**Kick-off: starter solenoid for the 12 V starter motor**

The starter motor team needs a solenoid for its next passenger car starter. On the key's signal it must pull the fork that puts the pinion in mesh, then switch on the motor. We plan 200,000 a year. It is a middle-priced part in which cost counts.

**Fits and limits**
- Drive housing: 33 mm bore, 10 mm deep; three M5 screws on a 41 mm circle, reaching 8 mm past the mounting face.
- Fork tip: 5 mm wide, 12 mm long in the direction of pull. At rest its far face stands 53.5 mm in front of the mounting face.
- Body up to 62 mm across, 170 mm overall, 1.1 kg.
- Battery cable and motor strap: M8 eyes up to 18 mm wide, nuts tightened to 5 Nm. They need 12 mm and 6 mm of free thread.
- Key wire: M4 eye, 8 mm across. There is no earth cable; current returns through the housing.

**Performance**
- Pull the fork at least 10 mm, and at least 9 mm before the motor gets current.
- Give the fork 120 N at the start of the pull, at 12 V. Still pull in at 8 V with the fork free.
- Draw at most 55 A for an instant, and 15 A while cranking.
- Carry 250 A to the motor for 30 s; last 50,000 starts.
- Cut the motor's current when the key is released, even if the pinion is jammed in mesh or the contacts stick lightly.
- Survive a blocked fork.

**Environment**
Engine bay, −40 to 110 °C, with vibration, splash and road salt. The drive housing covers the fork end.

**Making it**
Our works makes small electrical machines for vehicles. The line uses guided fixtures. Nobody can adjust units one by one, and hand work is limited to soldering.

# The design

## The hard moment is the start of the pull

The magnet is weakest when its gap is widest. I choose an 11 mm stroke: contacts meet at 9.5 mm, and the last 1.5 mm presses them together and allows for wear. The fork needs 120 N and the plunger's spring takes 24 N, so the magnet must give 144 N across 11 mm. A 12 mm stroke would cost up to 16% of the pull.

The other cases are a blocked fork under full pull (about 400 N, estimated), 8 V, a 30 s crank, and release with a jammed pinion.

| Choice | Alternative | Why it loses |
|---|---|---|
| Pull-in and hold-in windings | One winding at 15 A | 6,400 ampere-turns need 427 turns. At 0.8 Ω that is at least 50 m of 1.1 mm² wire: 0.49 kg of copper against 0.15 kg, and about 1.3 kg in all |
| Conical pole | Flat pole, 27 mm | μ₀(NI)²A/2g² gives about 120 N at 11 mm |
| Bridge on its own rod | Bridge fixed to the plunger | It must travel 9.5 mm before contact, so the cap grows 7 mm; no run-up to jerk stuck contacts open |
| Slot with sprung retainer | Close-fitting eye | A jammed pinion holds the plunger in and the motor on |
| | Open 17 mm slot | 5 mm of play can leave only 4.5 mm of pull before contact |

## Two windings that cancel

Each winding has 136 turns: four layers of 34. The 1.0 mm pull-in wire has 0.33 Ω and takes 36 A; the 0.6 mm hold-in wire has 1.1 Ω and takes 11 A. Together they give 136 × 47 = 6,400 ampere-turns. With the conical pole I estimate 175 N across 12 mm, so at least that across the 11 mm at rest.

The pull-in winding returns through the motor. When the contacts close, both its ends are at battery voltage and it goes dead. On release, current from the live motor terminal runs through both windings in series, in opposite senses. Equal turns cancel, and the springs take over.

Flux passes through a plunger wall of 396 mm² at its 15 mm bore. The 4 mm case wall offers 653 mm². A 0.4 mm brass sleeve guides the 27 mm plunger with 0.2 mm of play.

## Pull first, switch second

After 7 mm the push pin strikes the switch rod. Rod and bridge cross the 2.5 mm contact gap; the rod then runs on 1.5 mm, raising the pressure spring from 39 to 53 N.

The return spring starts at 43 N. It must exceed the plunger spring, which reaches 33 N just before the strike and would otherwise push the rod forward early. Fully home, the springs resist with 60 + 53 = 113 N.

A coupling sleeve encloses the collars of pin and rod. It keeps the plunger captive, and on release the returning collar jerks the rod back and parts stuck contacts. A rubber pad stops the rod.

The pin is pressed to the floor of its hole. That depth sets the overtravel, so no unit needs adjusting if the tolerances of case, core, cap and studs allow it.

## Letting go of a jammed pinion

The slot's end pulls the fork directly. A retainer, pressed by the link spring with 22 N, pinches the 12 mm tip against that end. It can yield another 3.8 mm. The first 1.5 mm uses up the overtravel; the other 2.3 mm opens the contacts. At that point 44 N from the return spring works against 27 N from the link spring.

At 400 N the link's crown, taken as a beam 4.8 mm deep and 6.4 mm wide over 8.9 mm, sees about 36 MPa.

## Keeping blows and torque away from brittle plastic

The cap is phenolic, which stays hard beside hot contacts. The plunger's blow goes into the core, and from there into a case step staked over its rim, not into the cap.

A thin case lip is rolled over the cap instead of screws. A disc spring presses the cap against it with 480 N through heat cycles. Two keys, 33 mm apart, take nut torque into the core: 5 Nm / 33 mm = 152 N each. They sit 0.5 mm off centre, so the cap fits only one way.

## Pieces and how volume shapes them

At 200,000 a year, forming tools pay and machining is kept to fits, holes and notches.

| Pieces | Material | Process and demand on shape |
|---|---|---|
| Case | Steel C10C | Cold extrude, turn, drill, tap, paint with the mounting face masked; ductile lip and step |
| Core | Steel C10C | Forge, turn, mill notches, zinc; steps fall away from the flange |
| Plunger | Steel C10C | Cold form, turn, grind, nickel; thin rim rolls over the link |
| Coupling sleeve | Steel C10C | Cold extrude, pierce, phosphate; straight until filled |
| Guide sleeve | Brass | Wrapped strip; butt seam closed by the case's nose |
| Cap, bridge bush, insulating washer | Phenolic | Compression mould; draft, no snaps |
| Bobbin, link, insulating sleeve | PA6-GF30 | Injection mould; even walls, room for gate marks |
| Windings | Enamelled copper | Layer wind; whole layers |
| Studs | Copper | Head, roll thread, tin the shank; bare contact face |
| Switch rod; push pin | Stainless 304; steel 23MnB4 | Cold head; no undercuts |
| Rivets | Brass | Cold head; soft tails |
| Stud nuts | Steel C10C | Cold form, tap, zinc |
| Bridge | Copper | Blank; one thickness |
| Lug, control terminal | Brass | Progressive die, tin; holes clear of bends |
| Retainer, stud washers | Steel DC01 | Press, zinc |
| Disc spring, fastening disc, coil springs | Spring steel | Blank or coil; disc spring hardened after dishing |
| Stop pad | NBR | Steel-rule die; flat |

Bought: O-rings for the seals and the bobbin's end play, M4 square nut, label, tape and solder.

## Assembly order

1. Wind and tape the coil.
2. Lay the square nut in the cap and rivet the terminals on, then fit studs, seals, washers and stud nuts.
3. Roll the coupling shut round both collars.
4. Roll the link into the plunger; add link spring, retainer and plunger spring, and press in the pin.
5. Stack sleeve, return spring, core, pad, pressure spring and bridge parts on the rod; rivet its end.
6. Press the guide sleeve into the case. Add rubber ring, coil and core; stake the core and weld the earth lead to it.
7. Add disc spring and cap. Keys engage first, then leads enter their hollow rivets. Roll the lip, solder, test, label.

## Check against the memo

| Target | Verdict |
|---|---|
| Housing, screws | Met: 33 mm spigot, 9 mm long; M5 on 41 mm. Screws must not enter beyond 9 mm |
| Fork tip | Met: 5.8 mm slot, pulling face at 53.5 mm |
| 62 mm, 170 mm, 1.1 kg | Met as drawn: 56 mm, 152.6 mm, about 970 g. To be worked out again for the larger coil and case |
| M8 eyes and thread | Met: 21.6 mm of room for the 18 mm eyes; 14.0 and 8.4 mm above the thin nuts, chamfer included, against 12 and 6 mm |
| 5 Nm | To be tested; 4 MPa shear in the keys |
| M4 eye | Met; the rib stops eyes above 8.5 mm |
| No earth cable | Met: return through core and case, whose mounting face is masked from the paint |
| 10 mm pull, 9 mm before current | Met as drawn: 11 and 9.5 mm; whether tolerances stay within the last 0.5 mm must be checked |
| 120 N at 12 V | At 20 °C to be tested; at least 175 − 24 = 151 N estimated. Missed with the copper at 110 °C, at 1.35 times the resistance: a 12 mm stroke would leave about 175 / 1.35² − 24 = 72 N, and the 11 mm stroke leaves at most 175 × (12/11)² / 1.35² − 24 = 90 N. Both windings need more turns, the pull-in winding in thicker wire too, as turns alone add no ampere-turns. The bobbin has only 1.2 mm of winding depth left, so it and the case must grow too; by how much has to be worked out within 62 mm and the 130 g left below 1.1 kg |
| Pull in at 8 V | To be tested, above all hot: at least 175 × (8/12)² = 78 N at 20 °C, or 78 / 1.35² = 43 N at 110 °C, against 24 N at the start; the springs then rise to 113 N |
| 55 A, 15 A | Met at 12 V and 20 °C: 47 A, 11 A. At −40 °C copper has 0.76 of that resistance: 62 A, missed; 14 A, met at the wire's nominal size. The new windings need at least 12 / 55 / 0.76 = 0.29 Ω together at 20 °C, and the hold-in winding 12 / 15 / 0.76 = 1.05 Ω, wire tolerance included |
| 250 A for 30 s | To be tested; 9 A/mm² at the bridge's hole |
| 50,000 starts | To be tested |
| Cut-off, jammed or stuck | Jammed: 2.3 mm gap by geometry; both to be tested |
| Blocked fork | Missed if the key is held: at 110 °C, 12 × 47 / 1.35 = 418 W heat 0.15 kg of copper by 7 K/s at first, so the bobbin can melt (220 °C) in some 20 s. A cut-out that trips on the pull-in current, lets a 30 s crank pass and stays open until the key is released must sit between terminal 50 and both windings, with a place of its own in the cap; to be tested hot and cold |
| Climate, vibration | To be tested. Ordinary NBR serves only from about −30 to 100 °C, so stop pad and O-rings need a rubber rated for −40 to 110 °C |
| No adjustment, little hand work | No adjustment: the pin's stop is there, but the tolerance sum must still show that enough overtravel is left in every unit. Soldering is by hand; turning the retainer into place in a fixture is to be tested |
| Volume, cost | Processes suit 200,000; not costed, which must be done before release, cut-out included |

Weak spots that stay open:
- A 30 s hold on a hot engine may bring the hold-in winding to about 200 °C, above its tape's lasting rating. A trial at 110 °C must show that the tape and the bobbin, which melts at 220 °C, stand it; otherwise they need materials rated for more heat.
- The pressure spring is highly stressed, about 950 MPa. The life test must show that it keeps its force when hot.
- The plunger spring's seat is narrow: 0.6 mm of gap all round, more off centre, against 1.2 mm wire. The widest gap, with tolerances, has to be worked out.
- The link's melt meets in its crown, which weakens it there. Whether it bears the blocked fork's 400 N at 110 °C isn't shown: it must be pulled hot, and the crown thickened if it breaks.
- The case has only paint against salt, and its masked mounting face, which carries the earth current, not even that. Rust there would weaken the pull, so the salt test must include the earth return.
- Push pin, solid rivet and bridge bush have narrow lead-ins and need the guided fixtures.

The model that follows, like the sections before the check, still has the smaller coil and case, a stop pad of plain NBR, and no cut-out. I won't release it until all four are put right.

design.py (build123d, millimetres) builds the pieces and their assembly, and ends with product, the parts list, where each made piece names the folder of its shop programs.

FILE: design.py
"""Starter solenoid, 12 V, with pull-in and hold-in windings and a captive plunger.

In every piece z runs along the solenoid toward the cap; in case, core, bobbin and cap, x points to the motor stud.
A size that ends in _AT is a station: the distance from the mounting face toward the cap, at rest.
"""
from math import radians, sin, tan

from build123d import *


PLAY, TIGHT = 0.2, 0.06
DRAFT, LIGHT_DRAFT = 1, 0.6
LEAN = tan(radians(LIGHT_DRAFT))
SLOPE = tan(radians(30))  # of nose, crimp, pole cone and nut chamfers
SCORE = 0.25  # depth of the turned lines on spigot and plunger
GATE_ROOM = 0.6  # keeps a gate's vestige off the plunger: round the sleeve's flange, and at a flat on the link's foot

# Case
CASE_D, CASE_L, BARREL_L = 56, 62, 60
STEP_D, STEP_L, NOSE_R = 49.4, 3, 3
SPIGOT_D, SPIGOT_L, REGISTER_L = 33, 9, 3.9
LIP_BORE, LIP_T, MOUTH_D, MOUTH_AT = 52, 0.8, 49.4, 61.1
LABEL_L, LABEL_W, LABEL_T, LABEL_AT = 32, 13.6, 0.1, 41.1
COIL_BORE, NOSE_BORE, NOSE_MOUTH = 48, 28, 27.5
CORE_SEAT, SEAL_LAND = 50, 51.2  # the core drops clear past the seal's land, and the seal past the lip
STAKE = 0.5  # the step between the two is staked over the core's rim all round, and takes the plunger's blows
FLOOR_AT, CORE_AT = 7.5, 49.5
MOUNT_M, MOUNT_PCD, MOUNT_COUNT = 5, 41, 3  # for the M5 screws of the drive housing
SEAL_LEAD = (LIP_BORE - SEAL_LAND) / 2 / tan(radians(20))  # lead-in to ISO 3601-2
CRIMP_AT = MOUTH_AT - (LIP_BORE - MOUTH_D) / 2 * SLOPE

# Travel
STROKE, CONTACT_GAP, OVERTRAVEL, FORK_TIP = 11, 2.5, 1.5, 12
ROD_TRAVEL = CONTACT_GAP + OVERTRAVEL
FREE_TRAVEL = STROKE - ROD_TRAVEL

# Core, guide sleeve and disc spring
FLANGE_T, BOSS_L, POLE_D, POLE_L = 6, 8, 19, 5
GUIDE_BORE, SEAT_D, SPRING_SEAT_L, BUSH_ROOM_D, BUSH_ROOM_L, PAD_SEAT_D = 7, 11, 2, 11, 5, 19
KEY_D, KEY_L, KEY_TAPER, KEY_X, KEY_Y = 7, 6, 4, -0.5, 16.5  # the cap's two keys take the nuts' torque; off centre, they fit one way only
TUBE_D, TUBE_T, TUBE_L, TUBE_AT = NOSE_BORE + TIGHT, 0.4, 56.8, -8
DISH_D, DISH_BORE, DISH_T = 47.5, 41.5, 0.8
DISH_FREE, DISH_FITTED, DISH_SUNK = 1.4, 0.9, 0.5
KEYS = [(KEY_X, KEY_Y), (KEY_X, -KEY_Y)]
BOSS_D = NOSE_BORE - 2 * TUBE_T
BACK_AT = CORE_AT + FLANGE_T
DISH_AT = BACK_AT - DISH_SUNK

# Plunger
PLUNGER_D, PLUNGER_OUT, NECK_D, NECK_L = 27, 28, 26.8, 3.7
RIM_D, RIM_H, RIM_MOUTH = 21.8, 1.5, 17.4
RECESS_D, RECESS_L, WELL_D, WELL_L = 20, 3.3, 15, 39.5
TWIST = 10
FUNNEL_D = POLE_D + 2 * PLAY
FUNNEL_L = (FUNNEL_D - WELL_D) / 2 / SLOPE
PLUNGER_AT = CORE_AT - BOSS_L - STROKE
PLUNGER_L = PLUNGER_AT + PLUNGER_OUT

BOBBIN_D, BOBBIN_BORE, BOBBIN_L, HUB_D, CHEEK_T, CHEEK_ROOT = 47, NOSE_BORE + PLAY, 40, 30.6, 1.1, 1.3
LAYERS, LAYER_TURNS, COIL_L, FILL = 4, 34, 37, 0.78
PULL_WIRE, HOLD_WIRE, ENAMEL, WRAP_T = 1, 0.6, 0.05, 0.2
LEAD_R, START_ANGLE, END_ANGLE, EARTH_ANGLE = 19.4, -61, 55, 125  # where the leads rise through the core
NOTCH_W, NOTCH_R, NOTCHES = 5, 16.8, (START_ANGLE, END_ANGLE, EARTH_ANGLE)
WELD_R, WELD_ANGLE = 18, 142
CHANNEL_W, CHANNEL_SLOT, CHANNEL_R, CHANNEL_L = 4.6, 2.2, 20.5, 15
BUFFER_CORD = 2.5  # a rubber ring, squeezed 20%, takes up the bobbin's end play
PULL_D = HUB_D + 2 * LAYERS * (PULL_WIRE + ENAMEL)
HOLD_D = PULL_D + 2 * LAYERS * (HOLD_WIRE + ENAMEL)
BOBBIN_AT = CORE_AT - BOBBIN_L
COIL_AT = BOBBIN_AT + (BOBBIN_L - COIL_L) / 2

# Cap; its heights count from its foot
CAP_D, CAP_TOP_D, CAP_H, LEDGE_H = 49, 48.4, 19.6, 12.6
TOWER_W, CREASE_LOW, CREASE_HIGH, VALLEY_X, FACET_ANGLE = 22, 12.8, 15.2, 7.8, 20  # the stud bosses
RIB_W, RIB_L, RIB_H = 6.7, 25.4, 10.1
FLARE_W, FLARE_TOP_W, FLARE_L, FLARE_H = 12.4, 8.6, 22.6, 3.9  # the rib's foot
SOCKET_D = 21.6  # room for a socket on each nut
CAP_BORE, CEILING_H, POCKET_H, DOME_D, DOME_H = 44, 10, 13, 10, 17
FENCE_W, FENCE_H, FENCE_LEAD = 10, 3.5, 2.5
RELIEF_W, RELIEF_H = 12, 1.5  # keeps the bridge's washer off the ceiling as the contacts burn away
REBATE_D, REBATE_H, SEAL_BORE, SEAL_CORD = 48.8, 2, 48.5, 1.5  # the cap seal is squeezed 20%
GLAND_D, GLAND_H, GLAND_LEAD, GLAND_CORD = 9.9, 1.6, 0.3, 1.2  # so are the stud seals
CAP_AT = DISH_AT + DISH_FITTED
LEDGE_AT, TOP_AT = CAP_AT + LEDGE_H, CAP_AT + CAP_H

# Terminals
STUD_M, STUD_PITCH, STUD_X = 8, 1.25, 13.5  # for M8 cable eyes
BATTERY_OUT, MOTOR_OUT = 18.8, 14
HEAD_AF, HEAD_T, PLAIN_L = 14, 4.5, 5
NUT_AF, NUT_T, WASHER_D, WASHER_BORE = 15, 4, 18, 8.4  # the thin nuts seat the studs; the cable nuts lock them
STRIP_T, BEND_R = 0.8, 0.65
SADDLE_L, SADDLE_W, SADDLE_TOP, SADDLE_RISE, SADDLE_ANGLE = 25.6, 7.4, 6.2, 2.4, 75  # the flanks lean, to leave a flat between the bends
SQUARE_M, SQUARE_AF, SQUARE_T = 4, 7, 3.2  # DIN 557 nut for the M4 screw of terminal 50
SQUARE_SUNK, SCREW_HOLE, SCREW_ROOM = 0.9, 4.3, 6
LUG_W, LUG_DROP_Y = 8, 11.5
CURL_D, CURL_H, BEAD_D, BEAD_H = 3.4, 0.6, 5, 1.2  # a rivet's set end, and the solder over it
RIVET_D, RIVET_BORE, RIVET_HOLE, RIVET_HEAD_D, RIVET_HEAD_T, RIVET_MOUTH = 2.5, 1.9, 2.7, 4.6, 1.1, 3.9
RIVET_GRIP, STUD_GRIP = LEDGE_H - CEILING_H + STRIP_T, CAP_H - POCKET_H
SADDLE_X, SADDLE_Y = polar(LEAD_R, START_ANGLE)
LUG_X, LUG_Y = polar(LEAD_R, END_ANGLE)
LEADS = [(SADDLE_X, SADDLE_Y), (LUG_X, LUG_Y)]
STUDS = [(STUD_X, 0), (-STUD_X, 0)]

# Switch
BRIDGE_L, BRIDGE_W, BRIDGE_T, BRIDGE_R, BRIDGE_HOLE = 34, 16, 3, 3, 7
INSULATOR_D, INSULATOR_T, DISC_D, DISC_T, DISC_HOLE = 9.5, 1.5, 8, 1.5, 3.3
ROD_D, TENON_D, UPSET_D, UPSET_T = 4, 3.2, 4.8, 1.5
COLLAR_D, COLLAR_T = 8.5, 2.5  # on both rod and push pin
SLEEVE_L, SLEEVE_FLANGE_D, SLEEVE_FLANGE_T, SLEEVE_AT = 29.5, WELL_D - 2 * GATE_ROOM, 2, 15.4
BUSH_D, BUSH_L, BUSH_FLANGE_T = 10, 4.5, 2
PAD_D, PAD_T = 16, 4
PIN_D, KNURL_D, KNURL_L, POINT_L = 6, 6.1, 13, 1.2  # the pin bottoms in its hole, whose depth sets the overtravel
COUPLING_D, COUPLING_BORE, COUPLING_HOLE, COUPLING_MOUTH, COUPLING_END = 11, 9, 5, 6.6, 1.2
COUPLING_L = FREE_TRAVEL + 2 * (COLLAR_T + COUPLING_END)
BRIDGE_AT = CAP_AT + POCKET_H - HEAD_T - CONTACT_GAP - BRIDGE_T
DISC_AT = BRIDGE_AT + BRIDGE_T + INSULATOR_T
BUSH_AT = BRIDGE_AT - BUSH_FLANGE_T
PAD_AT = BUSH_AT - PAD_T
ROD_AT = SLEEVE_AT - COUPLING_END - COLLAR_T
COLLAR_AT = ROD_AT - FREE_TRAVEL - COLLAR_T
WELL_AT = PLUNGER_AT - WELL_L
PIN_L = COLLAR_AT - WELL_AT + KNURL_L

# Fork link and retainer; lengths count from the face of the link's foot
LINK_D, LINK_T, LINK_L, CROWN = 12, 6.4, 31, 1.7
ROOT_D, ROOT_L, BLEND_L = 13.3, 2.8, 4
FOOT_T, HOLLOW_D, HOLLOW_TIP_D, HOLLOW_L = 2.6, 9, 3, 6.5
SLOT_W, SLOT_L, SLOT_END, SLOT_R, SLOT_BEVEL = 5.8, 17, 26.2, 0.6, 0.5
CLIP_T, CLIP_W, CLIP_SPAN, CLIP_LEG, CLIP_R = 1, 4.4, 16.8, 5.4, 0.5
CLIP_WAIST, CLIP_HIP, CLIP_HIP_L = 5.5, 6.8, 1.5  # the retainer's shoulders straddle the link
LINK_AT = RECESS_L - PLUNGER_OUT - FOOT_T
CLIP_AT = LINK_AT - SLOT_END
CLIP_TRAVEL = SLOT_L - CLIP_T - SLOT_R / 3

# Coil springs: wire, outside diameter, active coils, free length, and the stations of the two seats
LINK_SPRING = 1.1, 15.8, 4, 32, CLIP_AT + CLIP_T, LINK_AT  # 8 to 27 N, and 22 N on the fork's tip
PLUNGER_SPRING = 1.2, 14.5, 7, 43, WELL_AT, SLEEVE_AT  # 24 to 33 N
RETURN_SPRING = 1.3, 10.6, 8.5, 31.2, SLEEVE_AT + SLEEVE_FLANGE_T, CORE_AT - BOSS_L - POLE_L + SPRING_SEAT_L  # 43 to 60 N
PRESSURE_SPRING = 1, 6.6, 6, 16, SLEEVE_AT + SLEEVE_L, BUSH_AT  # 39 to 53 N


def profile(*corners, plane=Plane.XZ):
    """A sketch through corners (across, along); a third number rounds that corner."""
    with BuildSketch(plane) as outline:
        Polygon(*[corner[:2] for corner in corners], align=None)
        for u, v, radius in (corner for corner in corners if len(corner) == 3):
            fillet(outline.vertices().sort_by_distance((u, v))[0], radius)
    return outline.sketch


def mirrored(*corners):
    return [*corners, *[(-u, *rest) for u, *rest in reversed(corners)]]


def stirrup(span, thickness, radius, leg):
    """The section of a strip that is bent to a U."""
    inner, outer = span / 2, span / 2 + thickness
    return profile(*mirrored((outer, 0, radius + thickness), (outer, leg), (inner, leg), (inner, thickness, radius)), plane=Plane.YZ)


def ring(outside, bore, length):
    with BuildPart() as piece:
        with BuildSketch():
            Circle(outside / 2)
            Circle(bore / 2, mode=Mode.SUBTRACT)
        extrude(amount=length)
    return piece.part


def coil_spring(wire, outside, coils, free, start, end):
    return ring(outside, outside - 2 * wire, end - start)


def o_ring(bore, cord):
    with BuildPart() as piece:
        Torus((bore + cord) / 2, cord / 2)
    return piece.part


# Case and magnet

def case_outline():
    """Corners of nose, barrel, shoulder, seal land and inside: all but the lip and the staked step."""
    spigot, step, bore = SPIGOT_D / 2, STEP_D / 2, NOSE_BORE / 2
    nose = [(NOSE_MOUTH / 2, -SPIGOT_L), (spigot - 0.6, -SPIGOT_L), (spigot, 1 - SPIGOT_L), (spigot, -REGISTER_L - SCORE),
            (spigot - SCORE, -REGISTER_L), (spigot, SCORE - REGISTER_L), (spigot, 0, 0.4), (step, 0, 0.5)]
    barrel = [(step, STEP_L, 0.5), (CASE_D / 2, STEP_L + (CASE_D / 2 - step) * SLOPE, NOSE_R)]
    shoulder = [(CASE_D / 2, BARREL_L, 1), (LIP_BORE / 2 + LIP_T, BARREL_L)]
    land = [(LIP_BORE / 2, CAP_AT + REBATE_H + SEAL_LEAD), (SEAL_LAND / 2, CAP_AT + REBATE_H)]
    inside = [(CORE_SEAT / 2, CORE_AT), (COIL_BORE / 2, CORE_AT), (COIL_BORE / 2, FLOOR_AT, 0.8),
              (bore + 0.4, FLOOR_AT), (bore, FLOOR_AT - 1), (bore, TUBE_AT), (NOSE_MOUTH / 2, TUBE_AT - 0.4)]
    return nose, barrel, shoulder, land, inside


def make_case():
    nose, barrel, shoulder, land, inside = case_outline()
    outer, mouth, seat = LIP_BORE / 2 + LIP_T, MOUTH_D / 2, CORE_SEAT / 2
    lip = [(outer, CASE_L - (outer - mouth) * SLOPE, 1.2), (mouth, CASE_L), (mouth, MOUTH_AT), (LIP_BORE / 2, CRIMP_AT)]
    staked = [(SEAL_LAND / 2, BACK_AT), (seat - STAKE, BACK_AT), (seat - STAKE, DISH_AT), (seat, DISH_AT - STAKE)]
    with BuildPart() as case:
        revolve(profile(*nose, *barrel, *shoulder, *lip, *land, *staked, *inside), Axis.Z)
        with BuildSketch():
            with PolarLocations(MOUNT_PCD / 2, MOUNT_COUNT):
                Circle(MOUNT_M / 2)
        extrude(amount=FLOOR_AT, mode=Mode.SUBTRACT)
    return case.part


def make_label():
    with BuildPart() as label:
        with BuildSketch(Plane.YZ):
            RectangleRounded(CASE_D * sin(LABEL_L / CASE_D), LABEL_W, 1)
        extrude(amount=-CASE_D)
        Cylinder(CASE_D / 2 + LABEL_T, CASE_L, mode=Mode.INTERSECT)
        Hole(CASE_D / 2)
    return label.part


def lead_slots(width, angles=NOTCHES, reach=CASE_D / 2):
    """Radial slots for the starts of both windings, the pull-in end and the hold-in end."""
    with BuildSketch() as slots:
        for angle in angles:
            with PolarLocations(reach, 1, angle):
                SlotCenterToCenter(2 * (reach - NOTCH_R), width)
        Circle(reach, mode=Mode.INTERSECT)
    return slots.sketch


def pole_outline():
    tip, boss = -BOSS_L - POLE_L, BOSS_D / 2
    return [(0, tip), (POLE_D / 2 - POLE_L * SLOPE, tip), (POLE_D / 2, -BOSS_L), (boss - 0.3, -BOSS_L), (boss, 1 - BOSS_L), (boss, 0, 0.5)]


def rim_outline():
    """The core's rim: a lead-in, the press seat, and the chamfer that the case is staked onto."""
    rim, back = (CORE_SEAT + TIGHT) / 2, FLANGE_T - DISH_SUNK
    return [(rim - 0.3, 0), (rim, 0.8), (rim, back - STAKE), (rim - STAKE, back)]


def make_core():
    hub = DISH_BORE / 2 - PLAY  # centres the disc spring
    with BuildPart() as core:
        revolve(profile(*pole_outline(), *rim_outline(), (hub, FLANGE_T - DISH_SUNK), (hub, FLANGE_T), (0, FLANGE_T)), Axis.Z)
        with Locations((0, 0, FLANGE_T)):
            CounterBoreHole(GUIDE_BORE / 2, BUSH_ROOM_D / 2, BUSH_ROOM_L)
            Hole(PAD_SEAT_D / 2, BACK_AT - PAD_AT)
            with Locations(KEYS):
                Hole(KEY_D / 2, FLANGE_T + 2 * PLAY)
        with Locations((0, 0, -BOSS_L - POLE_L)):
            Hole(SEAT_D / 2, SPRING_SEAT_L)
        extrude(lead_slots(NOTCH_W), FLANGE_T, mode=Mode.SUBTRACT)
    return core.part


def make_guide_sleeve():
    """A wrapped bush: the case's nose presses its seam shut, so nose and strip give the bore its size; drawn without the seam"""
    return ring(TUBE_D, TUBE_D - 2 * TUBE_T, TUBE_L)


def make_bobbin():
    mouth, hub, cheek = BOBBIN_BORE / 2 + BOBBIN_L / 2 * LEAN, HUB_D / 2, BOBBIN_D / 2
    with BuildPart() as bobbin:
        revolve(profile(
            (mouth, 0), (cheek, 0), (cheek, CHEEK_T), (hub, CHEEK_ROOT, 0.3), (hub, BOBBIN_L - CHEEK_ROOT, 0.3),
            (cheek, BOBBIN_L - CHEEK_T), (cheek, BOBBIN_L), (mouth, BOBBIN_L), (BOBBIN_BORE / 2, BOBBIN_L / 2)), Axis.Z)
        with BuildSketch(Plane.XY.offset(BOBBIN_L)):  # the channels key into the core, and aim the leads at their rivets
            add(lead_slots(CHANNEL_W, (START_ANGLE, END_ANGLE), CHANNEL_R))
            add(lead_slots(CHANNEL_SLOT), mode=Mode.SUBTRACT)
        extrude(amount=CHANNEL_L, taper=LIGHT_DRAFT)
        with BuildSketch(Plane.XY.offset(BOBBIN_L)):
            add(lead_slots(CHANNEL_SLOT))
        extrude(amount=-CHEEK_ROOT, mode=Mode.SUBTRACT)
    return bobbin.part


def winding(wire, bore, slit):
    climb = wire + ENAMEL
    gap = climb - FILL * wire
    with BuildPart() as coil:
        with BuildSketch(Plane.XZ):  # each layer of turns is a plain ring, joined to the next where the wire turns back
            with Locations(((bore + gap) / 2, 0)):
                Rectangle(LAYERS * climb - gap, COIL_L, align=Align.MIN)
            with Locations([(bore / 2 + layer * climb, COIL_L / 2 + (wire if layer % 2 else -wire)) for layer in range(1, LAYERS)]):
                slit(COIL_L, gap, rotation=90, mode=Mode.SUBTRACT)
        revolve(axis=Axis.Z)
    return coil.part


def make_pull_in_winding():
    return winding(PULL_WIRE, HUB_D, Rectangle)


def make_hold_in_winding():
    return winding(HOLD_WIRE, PULL_D, SlotOverall)


def make_coil_wrap():
    return ring(HOLD_D + 2 * WRAP_T, HOLD_D, COIL_L)


def make_buffer_ring():
    return o_ring(NOSE_BORE, BUFFER_CORD)


def make_disc_spring():
    """At its free height; pressed nearly flat, it holds the cap against the crimp with 480 N."""
    with BuildPart() as spring:
        revolve(profile((DISH_BORE / 2, 0), (DISH_D / 2, DISH_FREE - DISH_T), (DISH_D / 2, DISH_FREE), (DISH_BORE / 2, DISH_T)), Axis.Z)
    return spring.part


# Cap and terminals

def ledge_outline(height, crease):
    """What is open beside the stud bosses and the rib's foot, at one height."""
    spread = (CAP_H - height) * tan(radians(DRAFT))
    wall = TOWER_W / 2 + spread
    valley = wall - (crease - VALLEY_X) * tan(radians(FACET_ANGLE))
    corners = mirrored((FLARE_W / 2, FLARE_L / 2 + spread), (VALLEY_X, valley), (crease, wall), (CAP_D, wall), (CAP_D, CAP_D))
    return profile(*corners, plane=Plane.XY.offset(height))


def barrier_rib():
    foot, flank, knee = FLARE_W / 2, RIB_W / 2, CAP_H + FLARE_H
    with BuildPart() as rib:
        flare = mirrored((foot, CAP_H), (foot - 0.7, CAP_H + 0.8, 2), (FLARE_TOP_W / 2, knee, 1), (flank - 0.2, knee + 0.9, 1.5), (flank - 0.6, knee + 3))
        extrude(profile(*flare), FLARE_L, both=True)
        with BuildSketch(Plane.XY.offset(CAP_H)):
            Rectangle(CAP_D, FLARE_L)
        extrude(amount=RIB_H, taper=DRAFT, mode=Mode.INTERSECT)
        with BuildSketch(Plane.XY.offset(LEDGE_H)):
            SlotOverall(RIB_L, RIB_W, rotation=90)
        extrude(amount=CAP_H + RIB_H - LEDGE_H, taper=DRAFT)
        fillet(rib.edges().group_by(Axis.Z)[-1], 0.7)
        with BuildSketch(Plane.XY.offset(CAP_H)):
            with Locations(STUDS):
                Circle(SOCKET_D / 2)
        extrude(amount=RIB_H, taper=-DRAFT, mode=Mode.SUBTRACT)
    return rib.part

def contact_chamber():
    """The hollow of the cap"""
    ceiling, fence = Plane.XY.offset(CEILING_H), BRIDGE_W / 2 + PLAY
    with BuildPart() as chamber:
        with BuildSketch():
            Circle(CAP_BORE / 2)
        extrude(amount=CEILING_H, taper=DRAFT)
        with BuildSketch(ceiling):  # two fences keep the bridge from turning; their bevelled ends lead it in
            Rectangle(FENCE_W, CAP_D)
            Rectangle(FENCE_W, 2 * fence, mode=Mode.SUBTRACT)
        extrude(amount=-CEILING_H, taper=DRAFT, mode=Mode.SUBTRACT)
        extrude(profile(*mirrored((fence + FENCE_LEAD, 0), (fence, FENCE_H)), plane=Plane.YZ), FENCE_W, both=True)
        with BuildSketch(ceiling):  # room for the rod's end
            Circle(DOME_D / 2)
        extrude(amount=DOME_H - CEILING_H, taper=DRAFT)
        with BuildSketch(ceiling):  # room for the bridge's washer, from one stud's pocket to the other
            Rectangle(2 * STUD_X, RELIEF_W)
        extrude(amount=RELIEF_H, taper=DRAFT)
        with BuildSketch(ceiling):
            with Locations(STUDS):
                RegularPolygon((HEAD_AF + 1.5 * PLAY) / 2, 6, major_radius=False, rotation=30)
        extrude(amount=POCKET_H - CEILING_H, taper=DRAFT)
        with Locations([(x, y, POCKET_H) for x, y in STUDS]):  # a seal lies under each stud's head
            Cylinder(GLAND_D / 2, GLAND_H, align=None)
            Cone(GLAND_D / 2 + GLAND_LEAD, GLAND_D / 2, GLAND_LEAD, align=None)
        with BuildSketch(Plane.XY.offset(CAP_H)):
            with Locations(STUDS):
                Circle((STUD_M + PLAY) / 2)
        extrude(amount=-STUD_GRIP, taper=-DRAFT)
    return chamber.part

def make_cap():
    flange, nut_seat = (LIP_BORE - PLAY) / 2, Plane((0, SADDLE_Y, LEDGE_H))
    shoulder = [(r, CRIMP_AT - CAP_AT + (LIP_BORE / 2 - r) * SLOPE) for r in (flange - 0.05, CAP_D / 2)]
    foot = [(0, 0), (REBATE_D / 2, 0), (REBATE_D / 2, REBATE_H), ((SEAL_LAND - PLAY) / 2, REBATE_H), (flange, REBATE_H + SEAL_LEAD)]
    with BuildPart() as ledge:
        loft([ledge_outline(LEDGE_H, CREASE_LOW), ledge_outline(CAP_H, CREASE_HIGH)], ruled=True)
    with BuildPart() as cap:
        revolve(profile(*foot, *shoulder, (CAP_TOP_D / 2, CAP_H, 1), (0, CAP_H)), Axis.Z)
        with PolarLocations(0, 2):
            add(ledge.part, mode=Mode.SUBTRACT)
        boss_edges = cap.edges().filter_by_position(Axis.Z, LEDGE_H + 1, CAP_H + 1)
        facet_edges = [edge for edge in boss_edges.group_by(Axis.Z)[-1] if VALLEY_X < abs(edge.center().X) < CREASE_HIGH]
        fillet(facet_edges + [edge for edge in boss_edges if abs(edge.center().X) > CREASE_HIGH and abs(edge.center().Y) > TOWER_W / 2 - PLAY], 0.9)
        add(barrier_rib())
        add(contact_chamber(), mode=Mode.SUBTRACT)
        with BuildSketch():  # tapered keys on the fences find the core before the leads reach their rivets
            with Locations(KEYS):
                Circle((KEY_D - PLAY) / 2)
        extrude(amount=-KEY_L, taper=KEY_TAPER)
        fillet(cap.faces().filter_by_position(Axis.Z, -KEY_L, -1).edges().filter_by(GeomType.CIRCLE), 0.4)
        with Locations(*LEADS, (-SADDLE_X, SADDLE_Y)):
            Hole(RIVET_HOLE / 2)
        with BuildSketch(nut_seat):
            Rectangle(SQUARE_AF + PLAY, SQUARE_AF + PLAY)
        extrude(amount=-SQUARE_SUNK, mode=Mode.SUBTRACT)
        with BuildSketch(nut_seat):
            Circle((SCREW_HOLE + PLAY) / 2)
        extrude(amount=-SCREW_ROOM, taper=DRAFT, mode=Mode.SUBTRACT)
    return cap.part


def make_cap_seal():
    return o_ring(SEAL_BORE, SEAL_CORD)


def make_stud_seal():
    return o_ring(STUD_M, GLAND_CORD)


def stud(stands_out):
    with BuildPart() as piece:
        with BuildSketch():
            RegularPolygon(HEAD_AF / 2, 6, major_radius=False)
        extrude(amount=-HEAD_T)
        with BuildSketch():
            Circle(STUD_M / 2)
        extrude(amount=STUD_GRIP + stands_out)
        chamfer(piece.edges().sort_by(Axis.Z)[-1], 0.8)
    return piece.part


def make_battery_stud():
    return stud(BATTERY_OUT)


def make_motor_stud():
    return stud(MOTOR_OUT)


def make_stud_nut():
    bore, face, rim = STUD_M / 2, NUT_AF / 2 - 0.1, 0.6 * NUT_AF
    drop = (rim - face) * SLOPE
    with BuildPart() as nut:
        with BuildSketch():
            RegularPolygon(NUT_AF / 2, 6, major_radius=False)
        extrude(amount=NUT_T)
        revolve(profile((bore, 0), (face, 0), (rim, drop), (rim, NUT_T - drop), (face, NUT_T), (bore, NUT_T)), Axis.Z, mode=Mode.INTERSECT)
    return nut.part


def make_stud_washer():
    return ring(WASHER_D, WASHER_BORE, STRIP_T)


def make_motor_lug():
    drop, outer, arm_x = LEDGE_H - CAP_H, BEND_R + STRIP_T, LUG_X - STUD_X
    with BuildPart() as lug:
        extrude(profile(
            (-WASHER_D, 0), (LUG_DROP_Y, 0, BEND_R), (LUG_DROP_Y, drop, outer), (CAP_D, drop), (CAP_D, drop + STRIP_T),
            (LUG_DROP_Y + STRIP_T, drop + STRIP_T, BEND_R), (LUG_DROP_Y + STRIP_T, STRIP_T, outer), (-WASHER_D, STRIP_T),
            plane=Plane.YZ), WASHER_D, both=True)
        with BuildSketch():
            Circle(WASHER_D / 2)
            SlotCenterPoint((arm_x, LUG_Y / 2), (arm_x, LUG_Y), LUG_W)
        extrude(amount=CAP_H, both=True, mode=Mode.INTERSECT)
        Hole(WASHER_BORE / 2)
        with Locations((arm_x, LUG_Y)):
            Hole(RIVET_HOLE / 2)
    return lug.part


def make_control_terminal():
    mitre, outer = tan(radians(SADDLE_ANGLE / 2)), BEND_R + STRIP_T
    top = SADDLE_TOP / 2 + BEND_R * mitre
    foot, skin = top + SADDLE_RISE / tan(radians(SADDLE_ANGLE)), STRIP_T * mitre
    with BuildPart() as terminal:
        extrude(profile(
            (0, SADDLE_RISE), (top, SADDLE_RISE, BEND_R), (foot, 0, outer), (SADDLE_L / 2, 0), (SADDLE_L / 2, STRIP_T),
            (foot + skin, STRIP_T, BEND_R), (top + skin, SADDLE_RISE + STRIP_T, outer), (0, SADDLE_RISE + STRIP_T)), SADDLE_W / 2, both=True)
        fillet(terminal.edges().filter_by(Axis.Z).group_by(Axis.X)[-1], STRIP_T)
        mirror(about=Plane.YZ)
        Hole(SCREW_HOLE / 2)
        with GridLocations(2 * SADDLE_X, 0, 2, 1):
            Hole(RIVET_HOLE / 2)
    return terminal.part


def make_square_nut():
    with BuildPart() as nut:
        with BuildSketch():
            Rectangle(SQUARE_AF, SQUARE_AF)
        extrude(amount=SQUARE_T)
        chamfer(nut.edges().group_by(Axis.Z)[-1], 0.3)  # this face lies under the saddle, clear of its bends
        Hole(SQUARE_M / 2)
    return nut.part


def rivet_outline():
    """Corners of head and shank."""
    return [(RIVET_HEAD_D / 2, -RIVET_HEAD_T), (RIVET_HEAD_D / 2, 0), (RIVET_D / 2, 0)]


def funnel_outline():
    """The hollow rivet's head gathers the leads."""
    return [(RIVET_BORE / 2, (RIVET_MOUTH - RIVET_BORE) / 2 - RIVET_HEAD_T), (RIVET_MOUTH / 2, -RIVET_HEAD_T)]


def make_hollow_rivet():
    top = RIVET_GRIP + CURL_H
    curl = [(RIVET_D / 2, RIVET_GRIP), (CURL_D / 2, RIVET_GRIP), (CURL_D / 2, top, 0.5), (RIVET_BORE / 2, top, 0.2)]
    with BuildPart() as rivet:
        revolve(profile(*funnel_outline(), *rivet_outline(), *curl), Axis.Z)
    return rivet.part


def make_solid_rivet():
    top = RIVET_GRIP + CURL_H
    dome = [(RIVET_D / 2, RIVET_GRIP), (CURL_D / 2, RIVET_GRIP), (CURL_D / 2 - CURL_H, top, 1.8), (0, top)]
    with BuildPart() as rivet:
        revolve(profile((0, -RIVET_HEAD_T), *rivet_outline(), *dome), Axis.Z)
    return rivet.part


def make_solder_bead():
    with BuildPart() as bead:
        revolve(profile((0, 0), (BEAD_D / 2, 0), (CURL_D / 2, CURL_H + 0.1, 0.8), (0.7, CURL_H + 0.2), (0.5, BEAD_H, 0.3), (0, BEAD_H)), Axis.Z)
        with Locations((0, 0, -RIVET_GRIP)):
            add(make_hollow_rivet(), mode=Mode.SUBTRACT)
    return bead.part


# Switch

def rod_outline():
    """Corners from the collar to the foot of the tenon."""
    shoulder = DISC_AT - ROD_AT
    return [(0, 0), (COLLAR_D / 2, 0, 0.5), (COLLAR_D / 2, COLLAR_T), (ROD_D / 2, COLLAR_T, 0.4), (ROD_D / 2, shoulder), (TENON_D / 2, shoulder)]


def make_switch_rod():
    upset = DISC_AT + DISC_T - ROD_AT
    with BuildPart() as rod:
        revolve(profile(*rod_outline(), (TENON_D / 2, upset), (UPSET_D / 2, upset), (UPSET_D / 2, upset + UPSET_T, 0.8), (0, upset + UPSET_T)), Axis.Z)
    return rod.part


def make_insulating_sleeve():
    bore, shank, flange = (ROD_D + PLAY) / 2, (GUIDE_BORE - PLAY) / 2, SLEEVE_FLANGE_D / 2
    mouth = bore + SLEEVE_L / 2 * LEAN
    with BuildPart() as sleeve:
        revolve(profile(
            (mouth, 0), (flange, 0), (flange, SLEEVE_FLANGE_T), (shank, SLEEVE_FLANGE_T, 0.3),
            (shank, SLEEVE_L), (mouth, SLEEVE_L), (bore, SLEEVE_L / 2)), Axis.Z)
    return sleeve.part


def make_bridge_bush():
    """Its origin lies under the flange; the skirt centres the stop pad, the spigot the bridge."""
    top, spigot, bore = BUSH_FLANGE_T + BRIDGE_T, (BRIDGE_HOLE - PLAY) / 2, (ROD_D + PLAY) / 2
    taper = BUSH_L * tan(radians(DRAFT))
    with BuildPart() as bush:
        revolve(profile(
            (GUIDE_BORE / 2 + taper, -BUSH_L), (BUSH_D / 2 - taper, -BUSH_L, 0.5), (BUSH_D / 2, 0), (PAD_D / 2, 0), (PAD_D / 2, BUSH_FLANGE_T),
            (spigot, BUSH_FLANGE_T, 0.2), (spigot, top), (bore, top), (bore, 0), (GUIDE_BORE / 2, 0, 0.3)), Axis.Z)
    return bush.part


def make_stop_pad():
    """The rest stop of bridge, rod and plunger: it takes their return blow of 0.5 J within 1.6 mm, at about 650 N."""
    return ring(PAD_D, BUSH_D + PLAY, PAD_T)


def make_contact_bridge():
    with BuildPart() as bridge:
        with BuildSketch():
            RectangleRounded(BRIDGE_L, BRIDGE_W, BRIDGE_R)
        extrude(amount=BRIDGE_T)
        Hole(BRIDGE_HOLE / 2)
    return bridge.part


def make_insulating_washer():
    return ring(INSULATOR_D, ROD_D + PLAY, INSULATOR_T)


def make_fastening_disc():
    return ring(DISC_D, DISC_HOLE, DISC_T)


def coupling_outline():
    """Corners of the floor, which lies behind the rod's collar."""
    hole = COUPLING_HOLE / 2
    return [(COUPLING_BORE / 2, -COUPLING_END, 0.2), (hole, -COUPLING_END), (hole, 0), (COUPLING_D / 2, 0, 0.5)]


def make_coupling_sleeve():
    """A cup round both collars; its mouth is rolled in behind the push pin's collar, and keeps the plunger captive."""
    mouth, lip = COUPLING_MOUTH / 2, COUPLING_END - COUPLING_L
    with BuildPart() as coupling:
        revolve(profile(*coupling_outline(), (COUPLING_D / 2, -COUPLING_L, 1.2), (mouth, -COUPLING_L), (mouth, lip), (COUPLING_BORE / 2, lip, 0.4)), Axis.Z)
    return coupling.part


def make_return_spring():
    return coil_spring(*RETURN_SPRING)


def make_pressure_spring():
    return coil_spring(*PRESSURE_SPRING)


# Plunger and link

def neck_outline():
    end, line = -PLUNGER_L, NECK_L - PLUNGER_L
    return [(RIM_D / 2, end), (NECK_D / 2, end, 0.4), (NECK_D / 2, line - SCORE), (NECK_D / 2 - SCORE, line), (PLUNGER_D / 2, line + SCORE)]


def make_plunger():
    """Its origin lies in the pole face; its rim is rolled down onto the link's foot."""
    recess, foot, crest, well = RECESS_L - PLUNGER_L, LINK_AT - PLUNGER_AT, -PLUNGER_L - RIM_H, WELL_AT - PLUNGER_AT
    rim = [(RECESS_D / 2, foot), (RIM_MOUTH / 2, foot), (RIM_MOUTH / 2, crest, 0.9), (RIM_D / 2, crest, 1.2)]
    with BuildPart() as plunger:
        revolve(profile(
            (0, recess), (RECESS_D / 2, recess), *rim, *neck_outline(), (PLUNGER_D / 2, -0.5), (PLUNGER_D / 2 - 0.5, 0),
            (FUNNEL_D / 2, 0), (WELL_D / 2, -FUNNEL_L), (WELL_D / 2, well), (0, well)), Axis.Z)
        with Locations((0, 0, well)):
            Hole(PIN_D / 2, KNURL_L)
    return plunger.part


def collar_outline():
    """The push pin's collar, which strikes the rod."""
    return [(PIN_D / 2, 0, 0.3), (COLLAR_D / 2, 0, 0.2), (COLLAR_D / 2, COLLAR_T, 0.5), (0, COLLAR_T)]


def make_push_pin():
    """The rolled knurl is drawn as a plain band"""
    knurl = KNURL_L - PIN_L
    with BuildPart() as pin:
        revolve(profile(
            (0, -PIN_L), (KNURL_D / 2 - 0.3, -PIN_L), (KNURL_D / 2, POINT_L - PIN_L), (KNURL_D / 2, knurl), (PIN_D / 2, knurl),
            *collar_outline()), Axis.Z)
    return pin.part


def make_plunger_spring():
    return coil_spring(*PLUNGER_SPRING)


def make_fork_link():
    foot, neck, slot = (RECESS_D - PLAY) / 2, -ROOT_L - BLEND_L, SLOT_L - SLOT_END
    with BuildPart() as link:
        with BuildSketch(Plane.XZ) as section:
            with BuildLine():
                back = Polyline(
                    (0, -LINK_L), (0, -HOLLOW_L), (HOLLOW_TIP_D / 2, -HOLLOW_L), (HOLLOW_D / 2, FOOT_T),
                    (foot - 0.5, FOOT_T), (foot, FOOT_T - 0.5), (foot, 0), (ROOT_D / 2, 0), (ROOT_D / 2, -ROOT_L))
                TangentArc((LINK_D / 2, neck), back @ 1, tangent=(0, 1))
                shank = Line((LINK_D / 2, neck), (LINK_D / 2, CROWN - LINK_L))
                TangentArc(back @ 0, shank @ 1, tangent=(1, 0))
            make_face()
            fillet(section.vertices().sort_by_distance(shank @ 1)[0], 0.8)
        revolve(axis=Axis.Z)
        flat = profile((ROOT_D / 2, -1), (LINK_T / 2, neck, 6), (LINK_T / 2, -LINK_L), (ROOT_D, -LINK_L), (ROOT_D, -1), plane=Plane.YZ)
        for angle in 0, 180:
            extrude(flat.rotate(Axis.Z, angle), LINK_D, both=True, mode=Mode.SUBTRACT)
        window = profile(*mirrored((SLOT_W / 2, -SLOT_END), (SLOT_W / 2, slot, SLOT_R)))
        extrude(window, LINK_D, both=True, taper=-LIGHT_DRAFT, mode=Mode.SUBTRACT)
        chamfer(link.edges(Select.NEW).filter_by_position(Axis.Z, 1 - SLOT_END, 0), SLOT_BEVEL)
        split(bisect_by=Plane.YZ.offset(foot - GATE_ROOM), keep=Keep.BOTTOM)
    return link.part


def make_link_spring():
    return coil_spring(*LINK_SPRING)


def retainer_outline(reach):
    """Corners of the strip, to that distance on each side of its waist."""
    notch = LINK_T / 2 + PLAY
    half = mirrored((CLIP_WAIST / 2, notch), (CLIP_HIP / 2, notch), (CLIP_HIP / 2, notch + CLIP_HIP_L), (CLIP_W / 2, CLIP_SPAN / 2 - CLIP_T), (CLIP_W / 2, reach))
    return half + [(-x, -y) for x, y in half]


def make_spring_retainer():
    with BuildPart() as clip:
        extrude(stirrup(CLIP_SPAN, CLIP_T, CLIP_R, CLIP_LEG), CLIP_HIP, both=True)
        extrude(profile(*retainer_outline(CLIP_SPAN), plane=Plane.XY), CLIP_LEG, mode=Mode.INTERSECT)
    return clip.part


def at(station, x=0, y=0):
    return Location(Plane((0, 0, CASE_D / 2 + LABEL_T), x_dir=(0, 0, 1), z_dir=(-1, 0, 0))) * Pos(x, y, station)


if __name__ == "__main__":
    clip = Plane(at(CLIP_AT) * Rot(Z=TWIST))
    nut, washer, rivet, bead = make_stud_nut(), make_stud_washer(), make_hollow_rivet(), make_solder_bead()

    assembly = Compound(children=[
        at(0) * make_case(),  # Case
        at(LABEL_AT) * make_label(),  # Label
        at(CORE_AT) * make_core(),  # Core
        at(TUBE_AT) * make_guide_sleeve(),  # Guide sleeve
        at((FLOOR_AT + BOBBIN_AT) / 2) * make_buffer_ring(),  # Buffer ring
        at(BOBBIN_AT) * make_bobbin(),  # Bobbin
        at(COIL_AT) * make_pull_in_winding(),  # Pull-in winding
        at(COIL_AT) * make_hold_in_winding(),  # Hold-in winding
        at(COIL_AT) * make_coil_wrap(),  # Coil wrap
        at(DISH_AT) * make_disc_spring(),  # Disc spring
        at(CAP_AT + REBATE_H / 2) * make_cap_seal(),  # Cap seal
        at(CAP_AT) * make_cap(),  # Cap
        *[at(CAP_AT + POCKET_H + GLAND_H / 2, x, y) * make_stud_seal() for x, y in STUDS],  # Stud seal
        at(CAP_AT + POCKET_H, -STUD_X) * Rot(Z=30) * make_battery_stud(),  # Battery stud
        at(CAP_AT + POCKET_H, STUD_X) * Rot(Z=30) * make_motor_stud(),  # Motor stud
        at(TOP_AT, STUD_X) * make_motor_lug(),  # Motor lug
        at(TOP_AT, -STUD_X) * washer,  # Stud washer-1
        at(TOP_AT + STRIP_T, STUD_X) * washer,  # Stud washer-2
        at(TOP_AT + STRIP_T, -STUD_X) * nut,  # Stud nut-1
        at(TOP_AT + 2 * STRIP_T, STUD_X) * Rot(Z=-12) * nut,  # Stud nut-2
        at(LEDGE_AT - SQUARE_SUNK, 0, SADDLE_Y) * make_square_nut(),  # Square nut
        at(LEDGE_AT, 0, SADDLE_Y) * make_control_terminal(),  # Control terminal
        *[at(CAP_AT + CEILING_H, x, y) * rivet for x, y in LEADS],  # Hollow rivet
        at(CAP_AT + CEILING_H, -SADDLE_X, SADDLE_Y) * make_solid_rivet(),  # Solid rivet
        *[at(LEDGE_AT + STRIP_T, x, y) * bead for x, y in LEADS],  # Solder bead
        at(ROD_AT) * make_switch_rod(),  # Switch rod
        at(SLEEVE_AT) * make_insulating_sleeve(),  # Insulating sleeve
        at(SLEEVE_AT + SLEEVE_FLANGE_T) * make_return_spring(),  # Return spring
        at(SLEEVE_AT + SLEEVE_L) * make_pressure_spring(),  # Pressure spring
        at(PAD_AT) * make_stop_pad(),  # Stop pad
        at(BUSH_AT) * make_bridge_bush(),  # Bridge bush
        at(BRIDGE_AT) * make_contact_bridge(),  # Contact bridge
        at(BRIDGE_AT + BRIDGE_T) * make_insulating_washer(),  # Insulating washer
        at(DISC_AT) * make_fastening_disc(),  # Fastening disc
        at(SLEEVE_AT) * make_coupling_sleeve(),  # Coupling sleeve
        at(COLLAR_AT) * make_push_pin(),  # Push pin
        at(WELL_AT) * make_plunger_spring(),  # Plunger spring
        at(PLUNGER_AT) * make_plunger(),  # Plunger
        at(LINK_AT) * Rot(Z=TWIST) * make_fork_link(),  # Fork link
        at(CLIP_AT + CLIP_T) * Rot(Z=180) * make_link_spring(),  # Link spring
        clip.location * make_spring_retainer(),  # Spring retainer
    ])

    CAP_END, LINK_END = [-1, 0, 0], [1, 0, 0]
    RIVETS = "Hollow rivet-1", "Hollow rivet-2", "Solid rivet-1"

    def point(station, radius=0, angle=0):
        return list(at(station, *polar(radius, angle)).position)

    def made(name, material, finish, **more):
        return {name: {"folder": name.lower().replace(" ", "_").replace("-", "_"), "material": material, "finish": finish, **more}}

    def thread(male, d, pitch, start, end):
        return [{"male": male, "d": d, "pitch": pitch, "from": [0, 0, start], "to": [0, 0, end]}]

    def slide(name, on, moves, station, travel):
        return {"name": name, "type": "slide", "on": on, "moves": moves, "at": point(station), "axis": CAP_END, "range": [0, travel]}

    def seated(copy, spring, first, second):
        return {"copy": copy, "from": [first, point(spring[-2])], "to": [second, point(spring[-1])]}

    def lead(wire, radius, angle, *onward):
        return {"d": wire, "finish": "copper", "through": [["frame", spot, CAP_END] for spot in (point(COIL_AT + COIL_L, radius, angle), *onward)]}

    def soldered_lead(wire, radius, angle, aside=0):
        """From a winding along its channel and through a rivet into the solder."""
        return lead(wire, radius, angle, *[point(station, LEAD_R + aside, angle) for station in (CORE_AT + CHANNEL_L, LEDGE_AT + STRIP_T)])

    def earth_lead():
        """The hold-in end rises through a notch of its own, and is bent over and welded down on the core's open back."""
        wire = lead(HOLD_WIRE, HOLD_D / 2 - HOLD_WIRE / 2, EARTH_ANGLE, point(DISH_AT, WELD_R, EARTH_ANGLE))
        wire["through"].append(["frame", point(BACK_AT + HOLD_WIRE / 4, WELD_R, WELD_ANGLE), [0, 0, -1]])
        return wire

    def put(side, travel, *copies):
        return {"put": list(copies), "from": side, "travel": travel}

    product = {
        "name": "Starter solenoid", "yearly": 200000, "part_of": "starter motor", "stands": False, "mounted": ["Case-1"],
        "pieces": {
            **made("Case", "cold-heading steel C10C", "#4a5868 paint", set=True),
            **made("Core", "cold-heading steel C10C", "zinc steel"),
            **made("Guide sleeve", "brass C260", "brass"),
            **made("Bobbin", "PA6-GF30", "#e0d8b8 plastic"),
            **made("Pull-in winding", "copper", "copper"),
            **made("Hold-in winding", "copper", "copper"),
            **made("Disc spring", "spring steel", "blackened steel", flexible=True),
            **made("Cap", "bakelite", "black plastic"),
            **made("Battery stud", "copper", "tin", threads=thread(True, STUD_M, STUD_PITCH, PLAIN_L, STUD_GRIP + BATTERY_OUT)),
            **made("Motor stud", "copper", "tin", threads=thread(True, STUD_M, STUD_PITCH, PLAIN_L, STUD_GRIP + MOTOR_OUT)),
            **made("Motor lug", "brass C260", "tin"),
            **made("Stud washer", "steel DC01", "zinc steel"),
            **made("Stud nut", "cold-heading steel C10C", "zinc steel", threads=thread(False, STUD_M, STUD_PITCH, 0, NUT_T)),
            **made("Control terminal", "brass C260", "tin"),
            **made("Hollow rivet", "brass C260", "tin", set=True),
            **made("Solid rivet", "brass C260", "tin", set=True),
            **made("Switch rod", "stainless steel 304", "stainless steel", set=True),
            **made("Insulating sleeve", "PA6-GF30", "black plastic"),
            **made("Return spring", "spring steel", "blackened steel"),
            **made("Pressure spring", "spring steel", "blackened steel"),
            **made("Stop pad", "rubber NBR", "black rubber"),
            **made("Bridge bush", "bakelite", "black plastic"),
            **made("Contact bridge", "copper", "copper"),
            **made("Insulating washer", "bakelite", "black plastic"),
            **made("Fastening disc", "spring steel", "blackened steel"),
            **made("Coupling sleeve", "cold-heading steel C10C", "blackened steel", set=True),
            **made("Push pin", "bolt steel 23MnB4", "zinc steel"),
            **made("Plunger spring", "spring steel", "blackened steel"),
            **made("Plunger", "cold-heading steel C10C", "nickel", set=True),
            **made("Fork link", "PA6-GF30", "#d0d3c2 plastic"),
            **made("Link spring", "spring steel", "blackened steel"),
            **made("Spring retainer", "steel DC01", "zinc steel"),
            "Buffer ring": {"bought": f"ORING {TUBE_D}x{BUFFER_CORD}"},
            "Cap seal": {"bought": f"ORING {SEAL_BORE}x{SEAL_CORD}"},
            "Stud seal": {"bought": f"ORING {STUD_M}x{GLAND_CORD}"},
            "Square nut": {"bought": "square nut DIN 557 M4", "material": "steel", "finish": "yellow zinc steel", "threads": thread(False, SQUARE_M, 0.7, 0, SQUARE_T)},
            "Label": {"bought": "self-adhesive polyester label", "material": "PET", "finish": "white plastic"},
            "Coil wrap": {"bought": "polyester insulating tape", "material": "PET", "finish": "yellow plastic"},
            "Solder bead": {"bought": "soft solder Sn99Cu1", "material": "tin", "finish": "tin", "grams": 0.05}},
        "bodies": {
            "frame": ["Case-1"],
            "plunger": ["Plunger-1", "Push pin-1", "Fork link-1"],
            "retainer": ["Spring retainer-1"],
            "rod": ["Switch rod-1", "Insulating sleeve-1", "Fastening disc-1", "Coupling sleeve-1"],
            "bridge": ["Contact bridge-1", "Bridge bush-1", "Insulating washer-1"]},  # the washer floats during the overtravel
        "joins": [
            ["Guide sleeve-1", "Case-1", "press"], ["Core-1", "Case-1", "press"], ["Case-1", "Core-1", "stake"], ["Case-1", "Cap-1", "crimp"],
            ["Pull-in winding-1", "Bobbin-1", "linked"], ["Coil wrap-1", "Hold-in winding-1", "linked"], ["Label-1", "Case-1", "glue"],
            *[[rivet, "Cap-1", "glue"] for rivet in RIVETS],  # set wet in heat-proof sealing lacquer, which fills their holes
            ["Hollow rivet-1", "Control terminal-1", "stake"], ["Hollow rivet-2", "Motor lug-1", "stake"], ["Solid rivet-1", "Control terminal-1", "stake"],
            ["Solder bead-1", "Control terminal-1", "solder"], ["Solder bead-2", "Motor lug-1", "solder"],
            ["Switch rod-1", "Fastening disc-1", "stake"], ["Push pin-1", "Plunger-1", "press"], ["Plunger-1", "Fork link-1", "crimp"]],
        "joints": [
            slide("pull", "frame", "plunger", 0, STROKE) | {"type": "turn-slide"},  # it turns freely until the fork holds it
            slide("push", "frame", "rod", CORE_AT, ROD_TRAVEL),  # the rod can also turn, to no effect
            slide("contact", "frame", "bridge", BRIDGE_AT, CONTACT_GAP),
            slide("lost motion", "plunger", "retainer", CLIP_AT, CLIP_TRAVEL)],
        "stops": [
            {"joint": "pull.slide", "at": 0, "between": ["Push pin-1", "Coupling sleeve-1"]},
            {"joint": "pull.slide", "at": STROKE, "between": ["Plunger-1", "Core-1"]},
            {"joint": "contact", "at": 0, "between": ["Bridge bush-1", "Stop pad-1"]},
            {"joint": "contact", "at": CONTACT_GAP, "between": ["Contact bridge-1", "Battery stud-1"]},
            {"joint": "contact", "at": CONTACT_GAP, "between": ["Contact bridge-1", "Motor stud-1"]},
            {"joint": "lost motion", "at": 0, "between": ["Spring retainer-1", "Fork link-1"]},
            {"joint": "lost motion", "at": CLIP_TRAVEL, "between": ["Spring retainer-1", "Fork link-1"]}],
        "followers": [
            {"joint": "push", "between": ["Switch rod-1", "Push pin-1"], "toward": -1},
            {"joint": "contact", "between": ["Insulating washer-1", "Fastening disc-1"], "toward": 1}],
        "springs": [
            seated("Link spring-1", LINK_SPRING, "retainer", "plunger"),
            seated("Plunger spring-1", PLUNGER_SPRING, "plunger", "rod"),
            seated("Return spring-1", RETURN_SPRING, "rod", "frame"),
            seated("Pressure spring-1", PRESSURE_SPRING, "rod", "bridge")],
        "cables": [
            soldered_lead(PULL_WIRE, HUB_D / 2 + PULL_WIRE, START_ANGLE, -HOLD_WIRE / 2),  # both starts go to terminal 50
            soldered_lead(HOLD_WIRE, PULL_D / 2 + HOLD_WIRE / 2, START_ANGLE, PULL_WIRE / 2),
            soldered_lead(PULL_WIRE, PULL_D / 2 - PULL_WIRE / 2, END_ANGLE),  # the pull-in end goes to the motor lug
            earth_lead()],
        "order": [
            {"group": "coil", "steps": [
                {"put": ["Bobbin-1"]},
                *[{"put": [copy], "in_place": "wound"} for copy in ("Pull-in winding-1", "Hold-in winding-1", "Coil wrap-1")]]},
            {"group": "cap", "steps": [
                {"put": ["Cap-1"]}, put(CAP_END, 25, "Square nut-1"), put(CAP_END, 40, "Control terminal-1", "Motor lug-1"), put(LINK_END, 45, *RIVETS),
                {"group": "motor stud", "steps": [{"put": ["Motor stud-1"]}, put(CAP_END, 30, "Stud seal-1")]},
                {"group": "battery stud", "steps": [{"put": ["Battery stud-1"]}, put(CAP_END, 30, "Stud seal-2")]},
                put(LINK_END, 80, "@motor stud"), put(LINK_END, 80, "@battery stud"),
                put(CAP_END, 65, "Stud washer-1", "Stud washer-2"), put(CAP_END, 80, "Stud nut-1", "Stud nut-2"), put(LINK_END, 15, "Cap seal-1")]},
            {"group": "rod", "steps": [  # the coupling is rolled shut in the open
                {"put": ["Switch rod-1"]}, put(CAP_END, 75, "Coupling sleeve-1"), put(LINK_END, 20, "Push pin-1")]},
            {"group": "magnet", "steps": [
                {"put": ["Plunger-1"]}, put(LINK_END, 20, "Fork link-1"), put(LINK_END, 65, "Link spring-1"),
                {"put": ["Spring retainer-1"],  # through the slot on edge, then a quarter turn
                 "turn": {"at": clip.from_local_coords((-CLIP_WAIST / 2, 0, CLIP_T)), "axis": clip.y_dir, "angle": -90},
                 "path": [clip.x_dir * ((CLIP_WAIST + CLIP_LEG) / 2 - CLIP_T), clip.y_dir * -60]},
                put(CAP_END, 45, "Plunger spring-1"), put(CAP_END, 90, "@rod"),  # a hollow punch on the coupling's floor presses the pin home
                put(CAP_END, 140, "Insulating sleeve-1"), put(CAP_END, 170, "Return spring-1"), put(CAP_END, 180, "Core-1"),
                put(CAP_END, 190, "Stop pad-1"), put(CAP_END, 205, "Pressure spring-1"), put(CAP_END, 215, "Bridge bush-1"),
                put(CAP_END, 225, "Contact bridge-1"), put(CAP_END, 235, "Insulating washer-1"), put(CAP_END, 245, "Fastening disc-1")]},
            {"put": ["Case-1"]}, put(CAP_END, 75, "Guide sleeve-1"), put(CAP_END, 125, "Buffer ring-1"), put(CAP_END, 135, "@coil"),
            {"put": ["@magnet"], "path": [[-130, 0, 0], [0, 0, 110]]},  # pins in the key and mounting holes set its angle; then it is staked and earthed
            put(CAP_END, 155, "Disc spring-1"), put(CAP_END, 250, "@cap"),
            {"put": ["Solder bead-1", "Solder bead-2"], "in_place": "poured"},  # melted on from wire with an iron
            put([0, 0, -1], 20, "Label-1")],
        "show": [
            *[{"move": {"pull.slide": travel}, "seconds": 1.2} for travel in (STROKE, STROKE, 0)],
            *[{"move": {"lost motion": travel}, "seconds": 1.2} for travel in (FORK_TIP, 0)]],
        "spec": {
            "size": [152, 56, 56], "grams": 950, "volts": 12, "watts": 130,
            "mates": [["Battery stud-1", "M8"], ["Motor stud-1", "M8"], ["Square nut-1", "M4"], ["Case-1", "M5"], ["Case-1", f"PCD {MOUNT_PCD}"]],
            # The magnet is the motor: at 12 V it pulls at least 175 N at rest and 350 N as the contacts meet, and holds 400 N
            "work": [{"drive": "pull.slide", "by": "motor", "out": "contact", "travel": CONTACT_GAP, "newtons": 53, "rated": 175}],
            "loads": [{"on": "Fork link-1", "newtons": 400, "way": LINK_END, "at": point(CLIP_AT)}]},  # the full pull against a blocked fork
    }
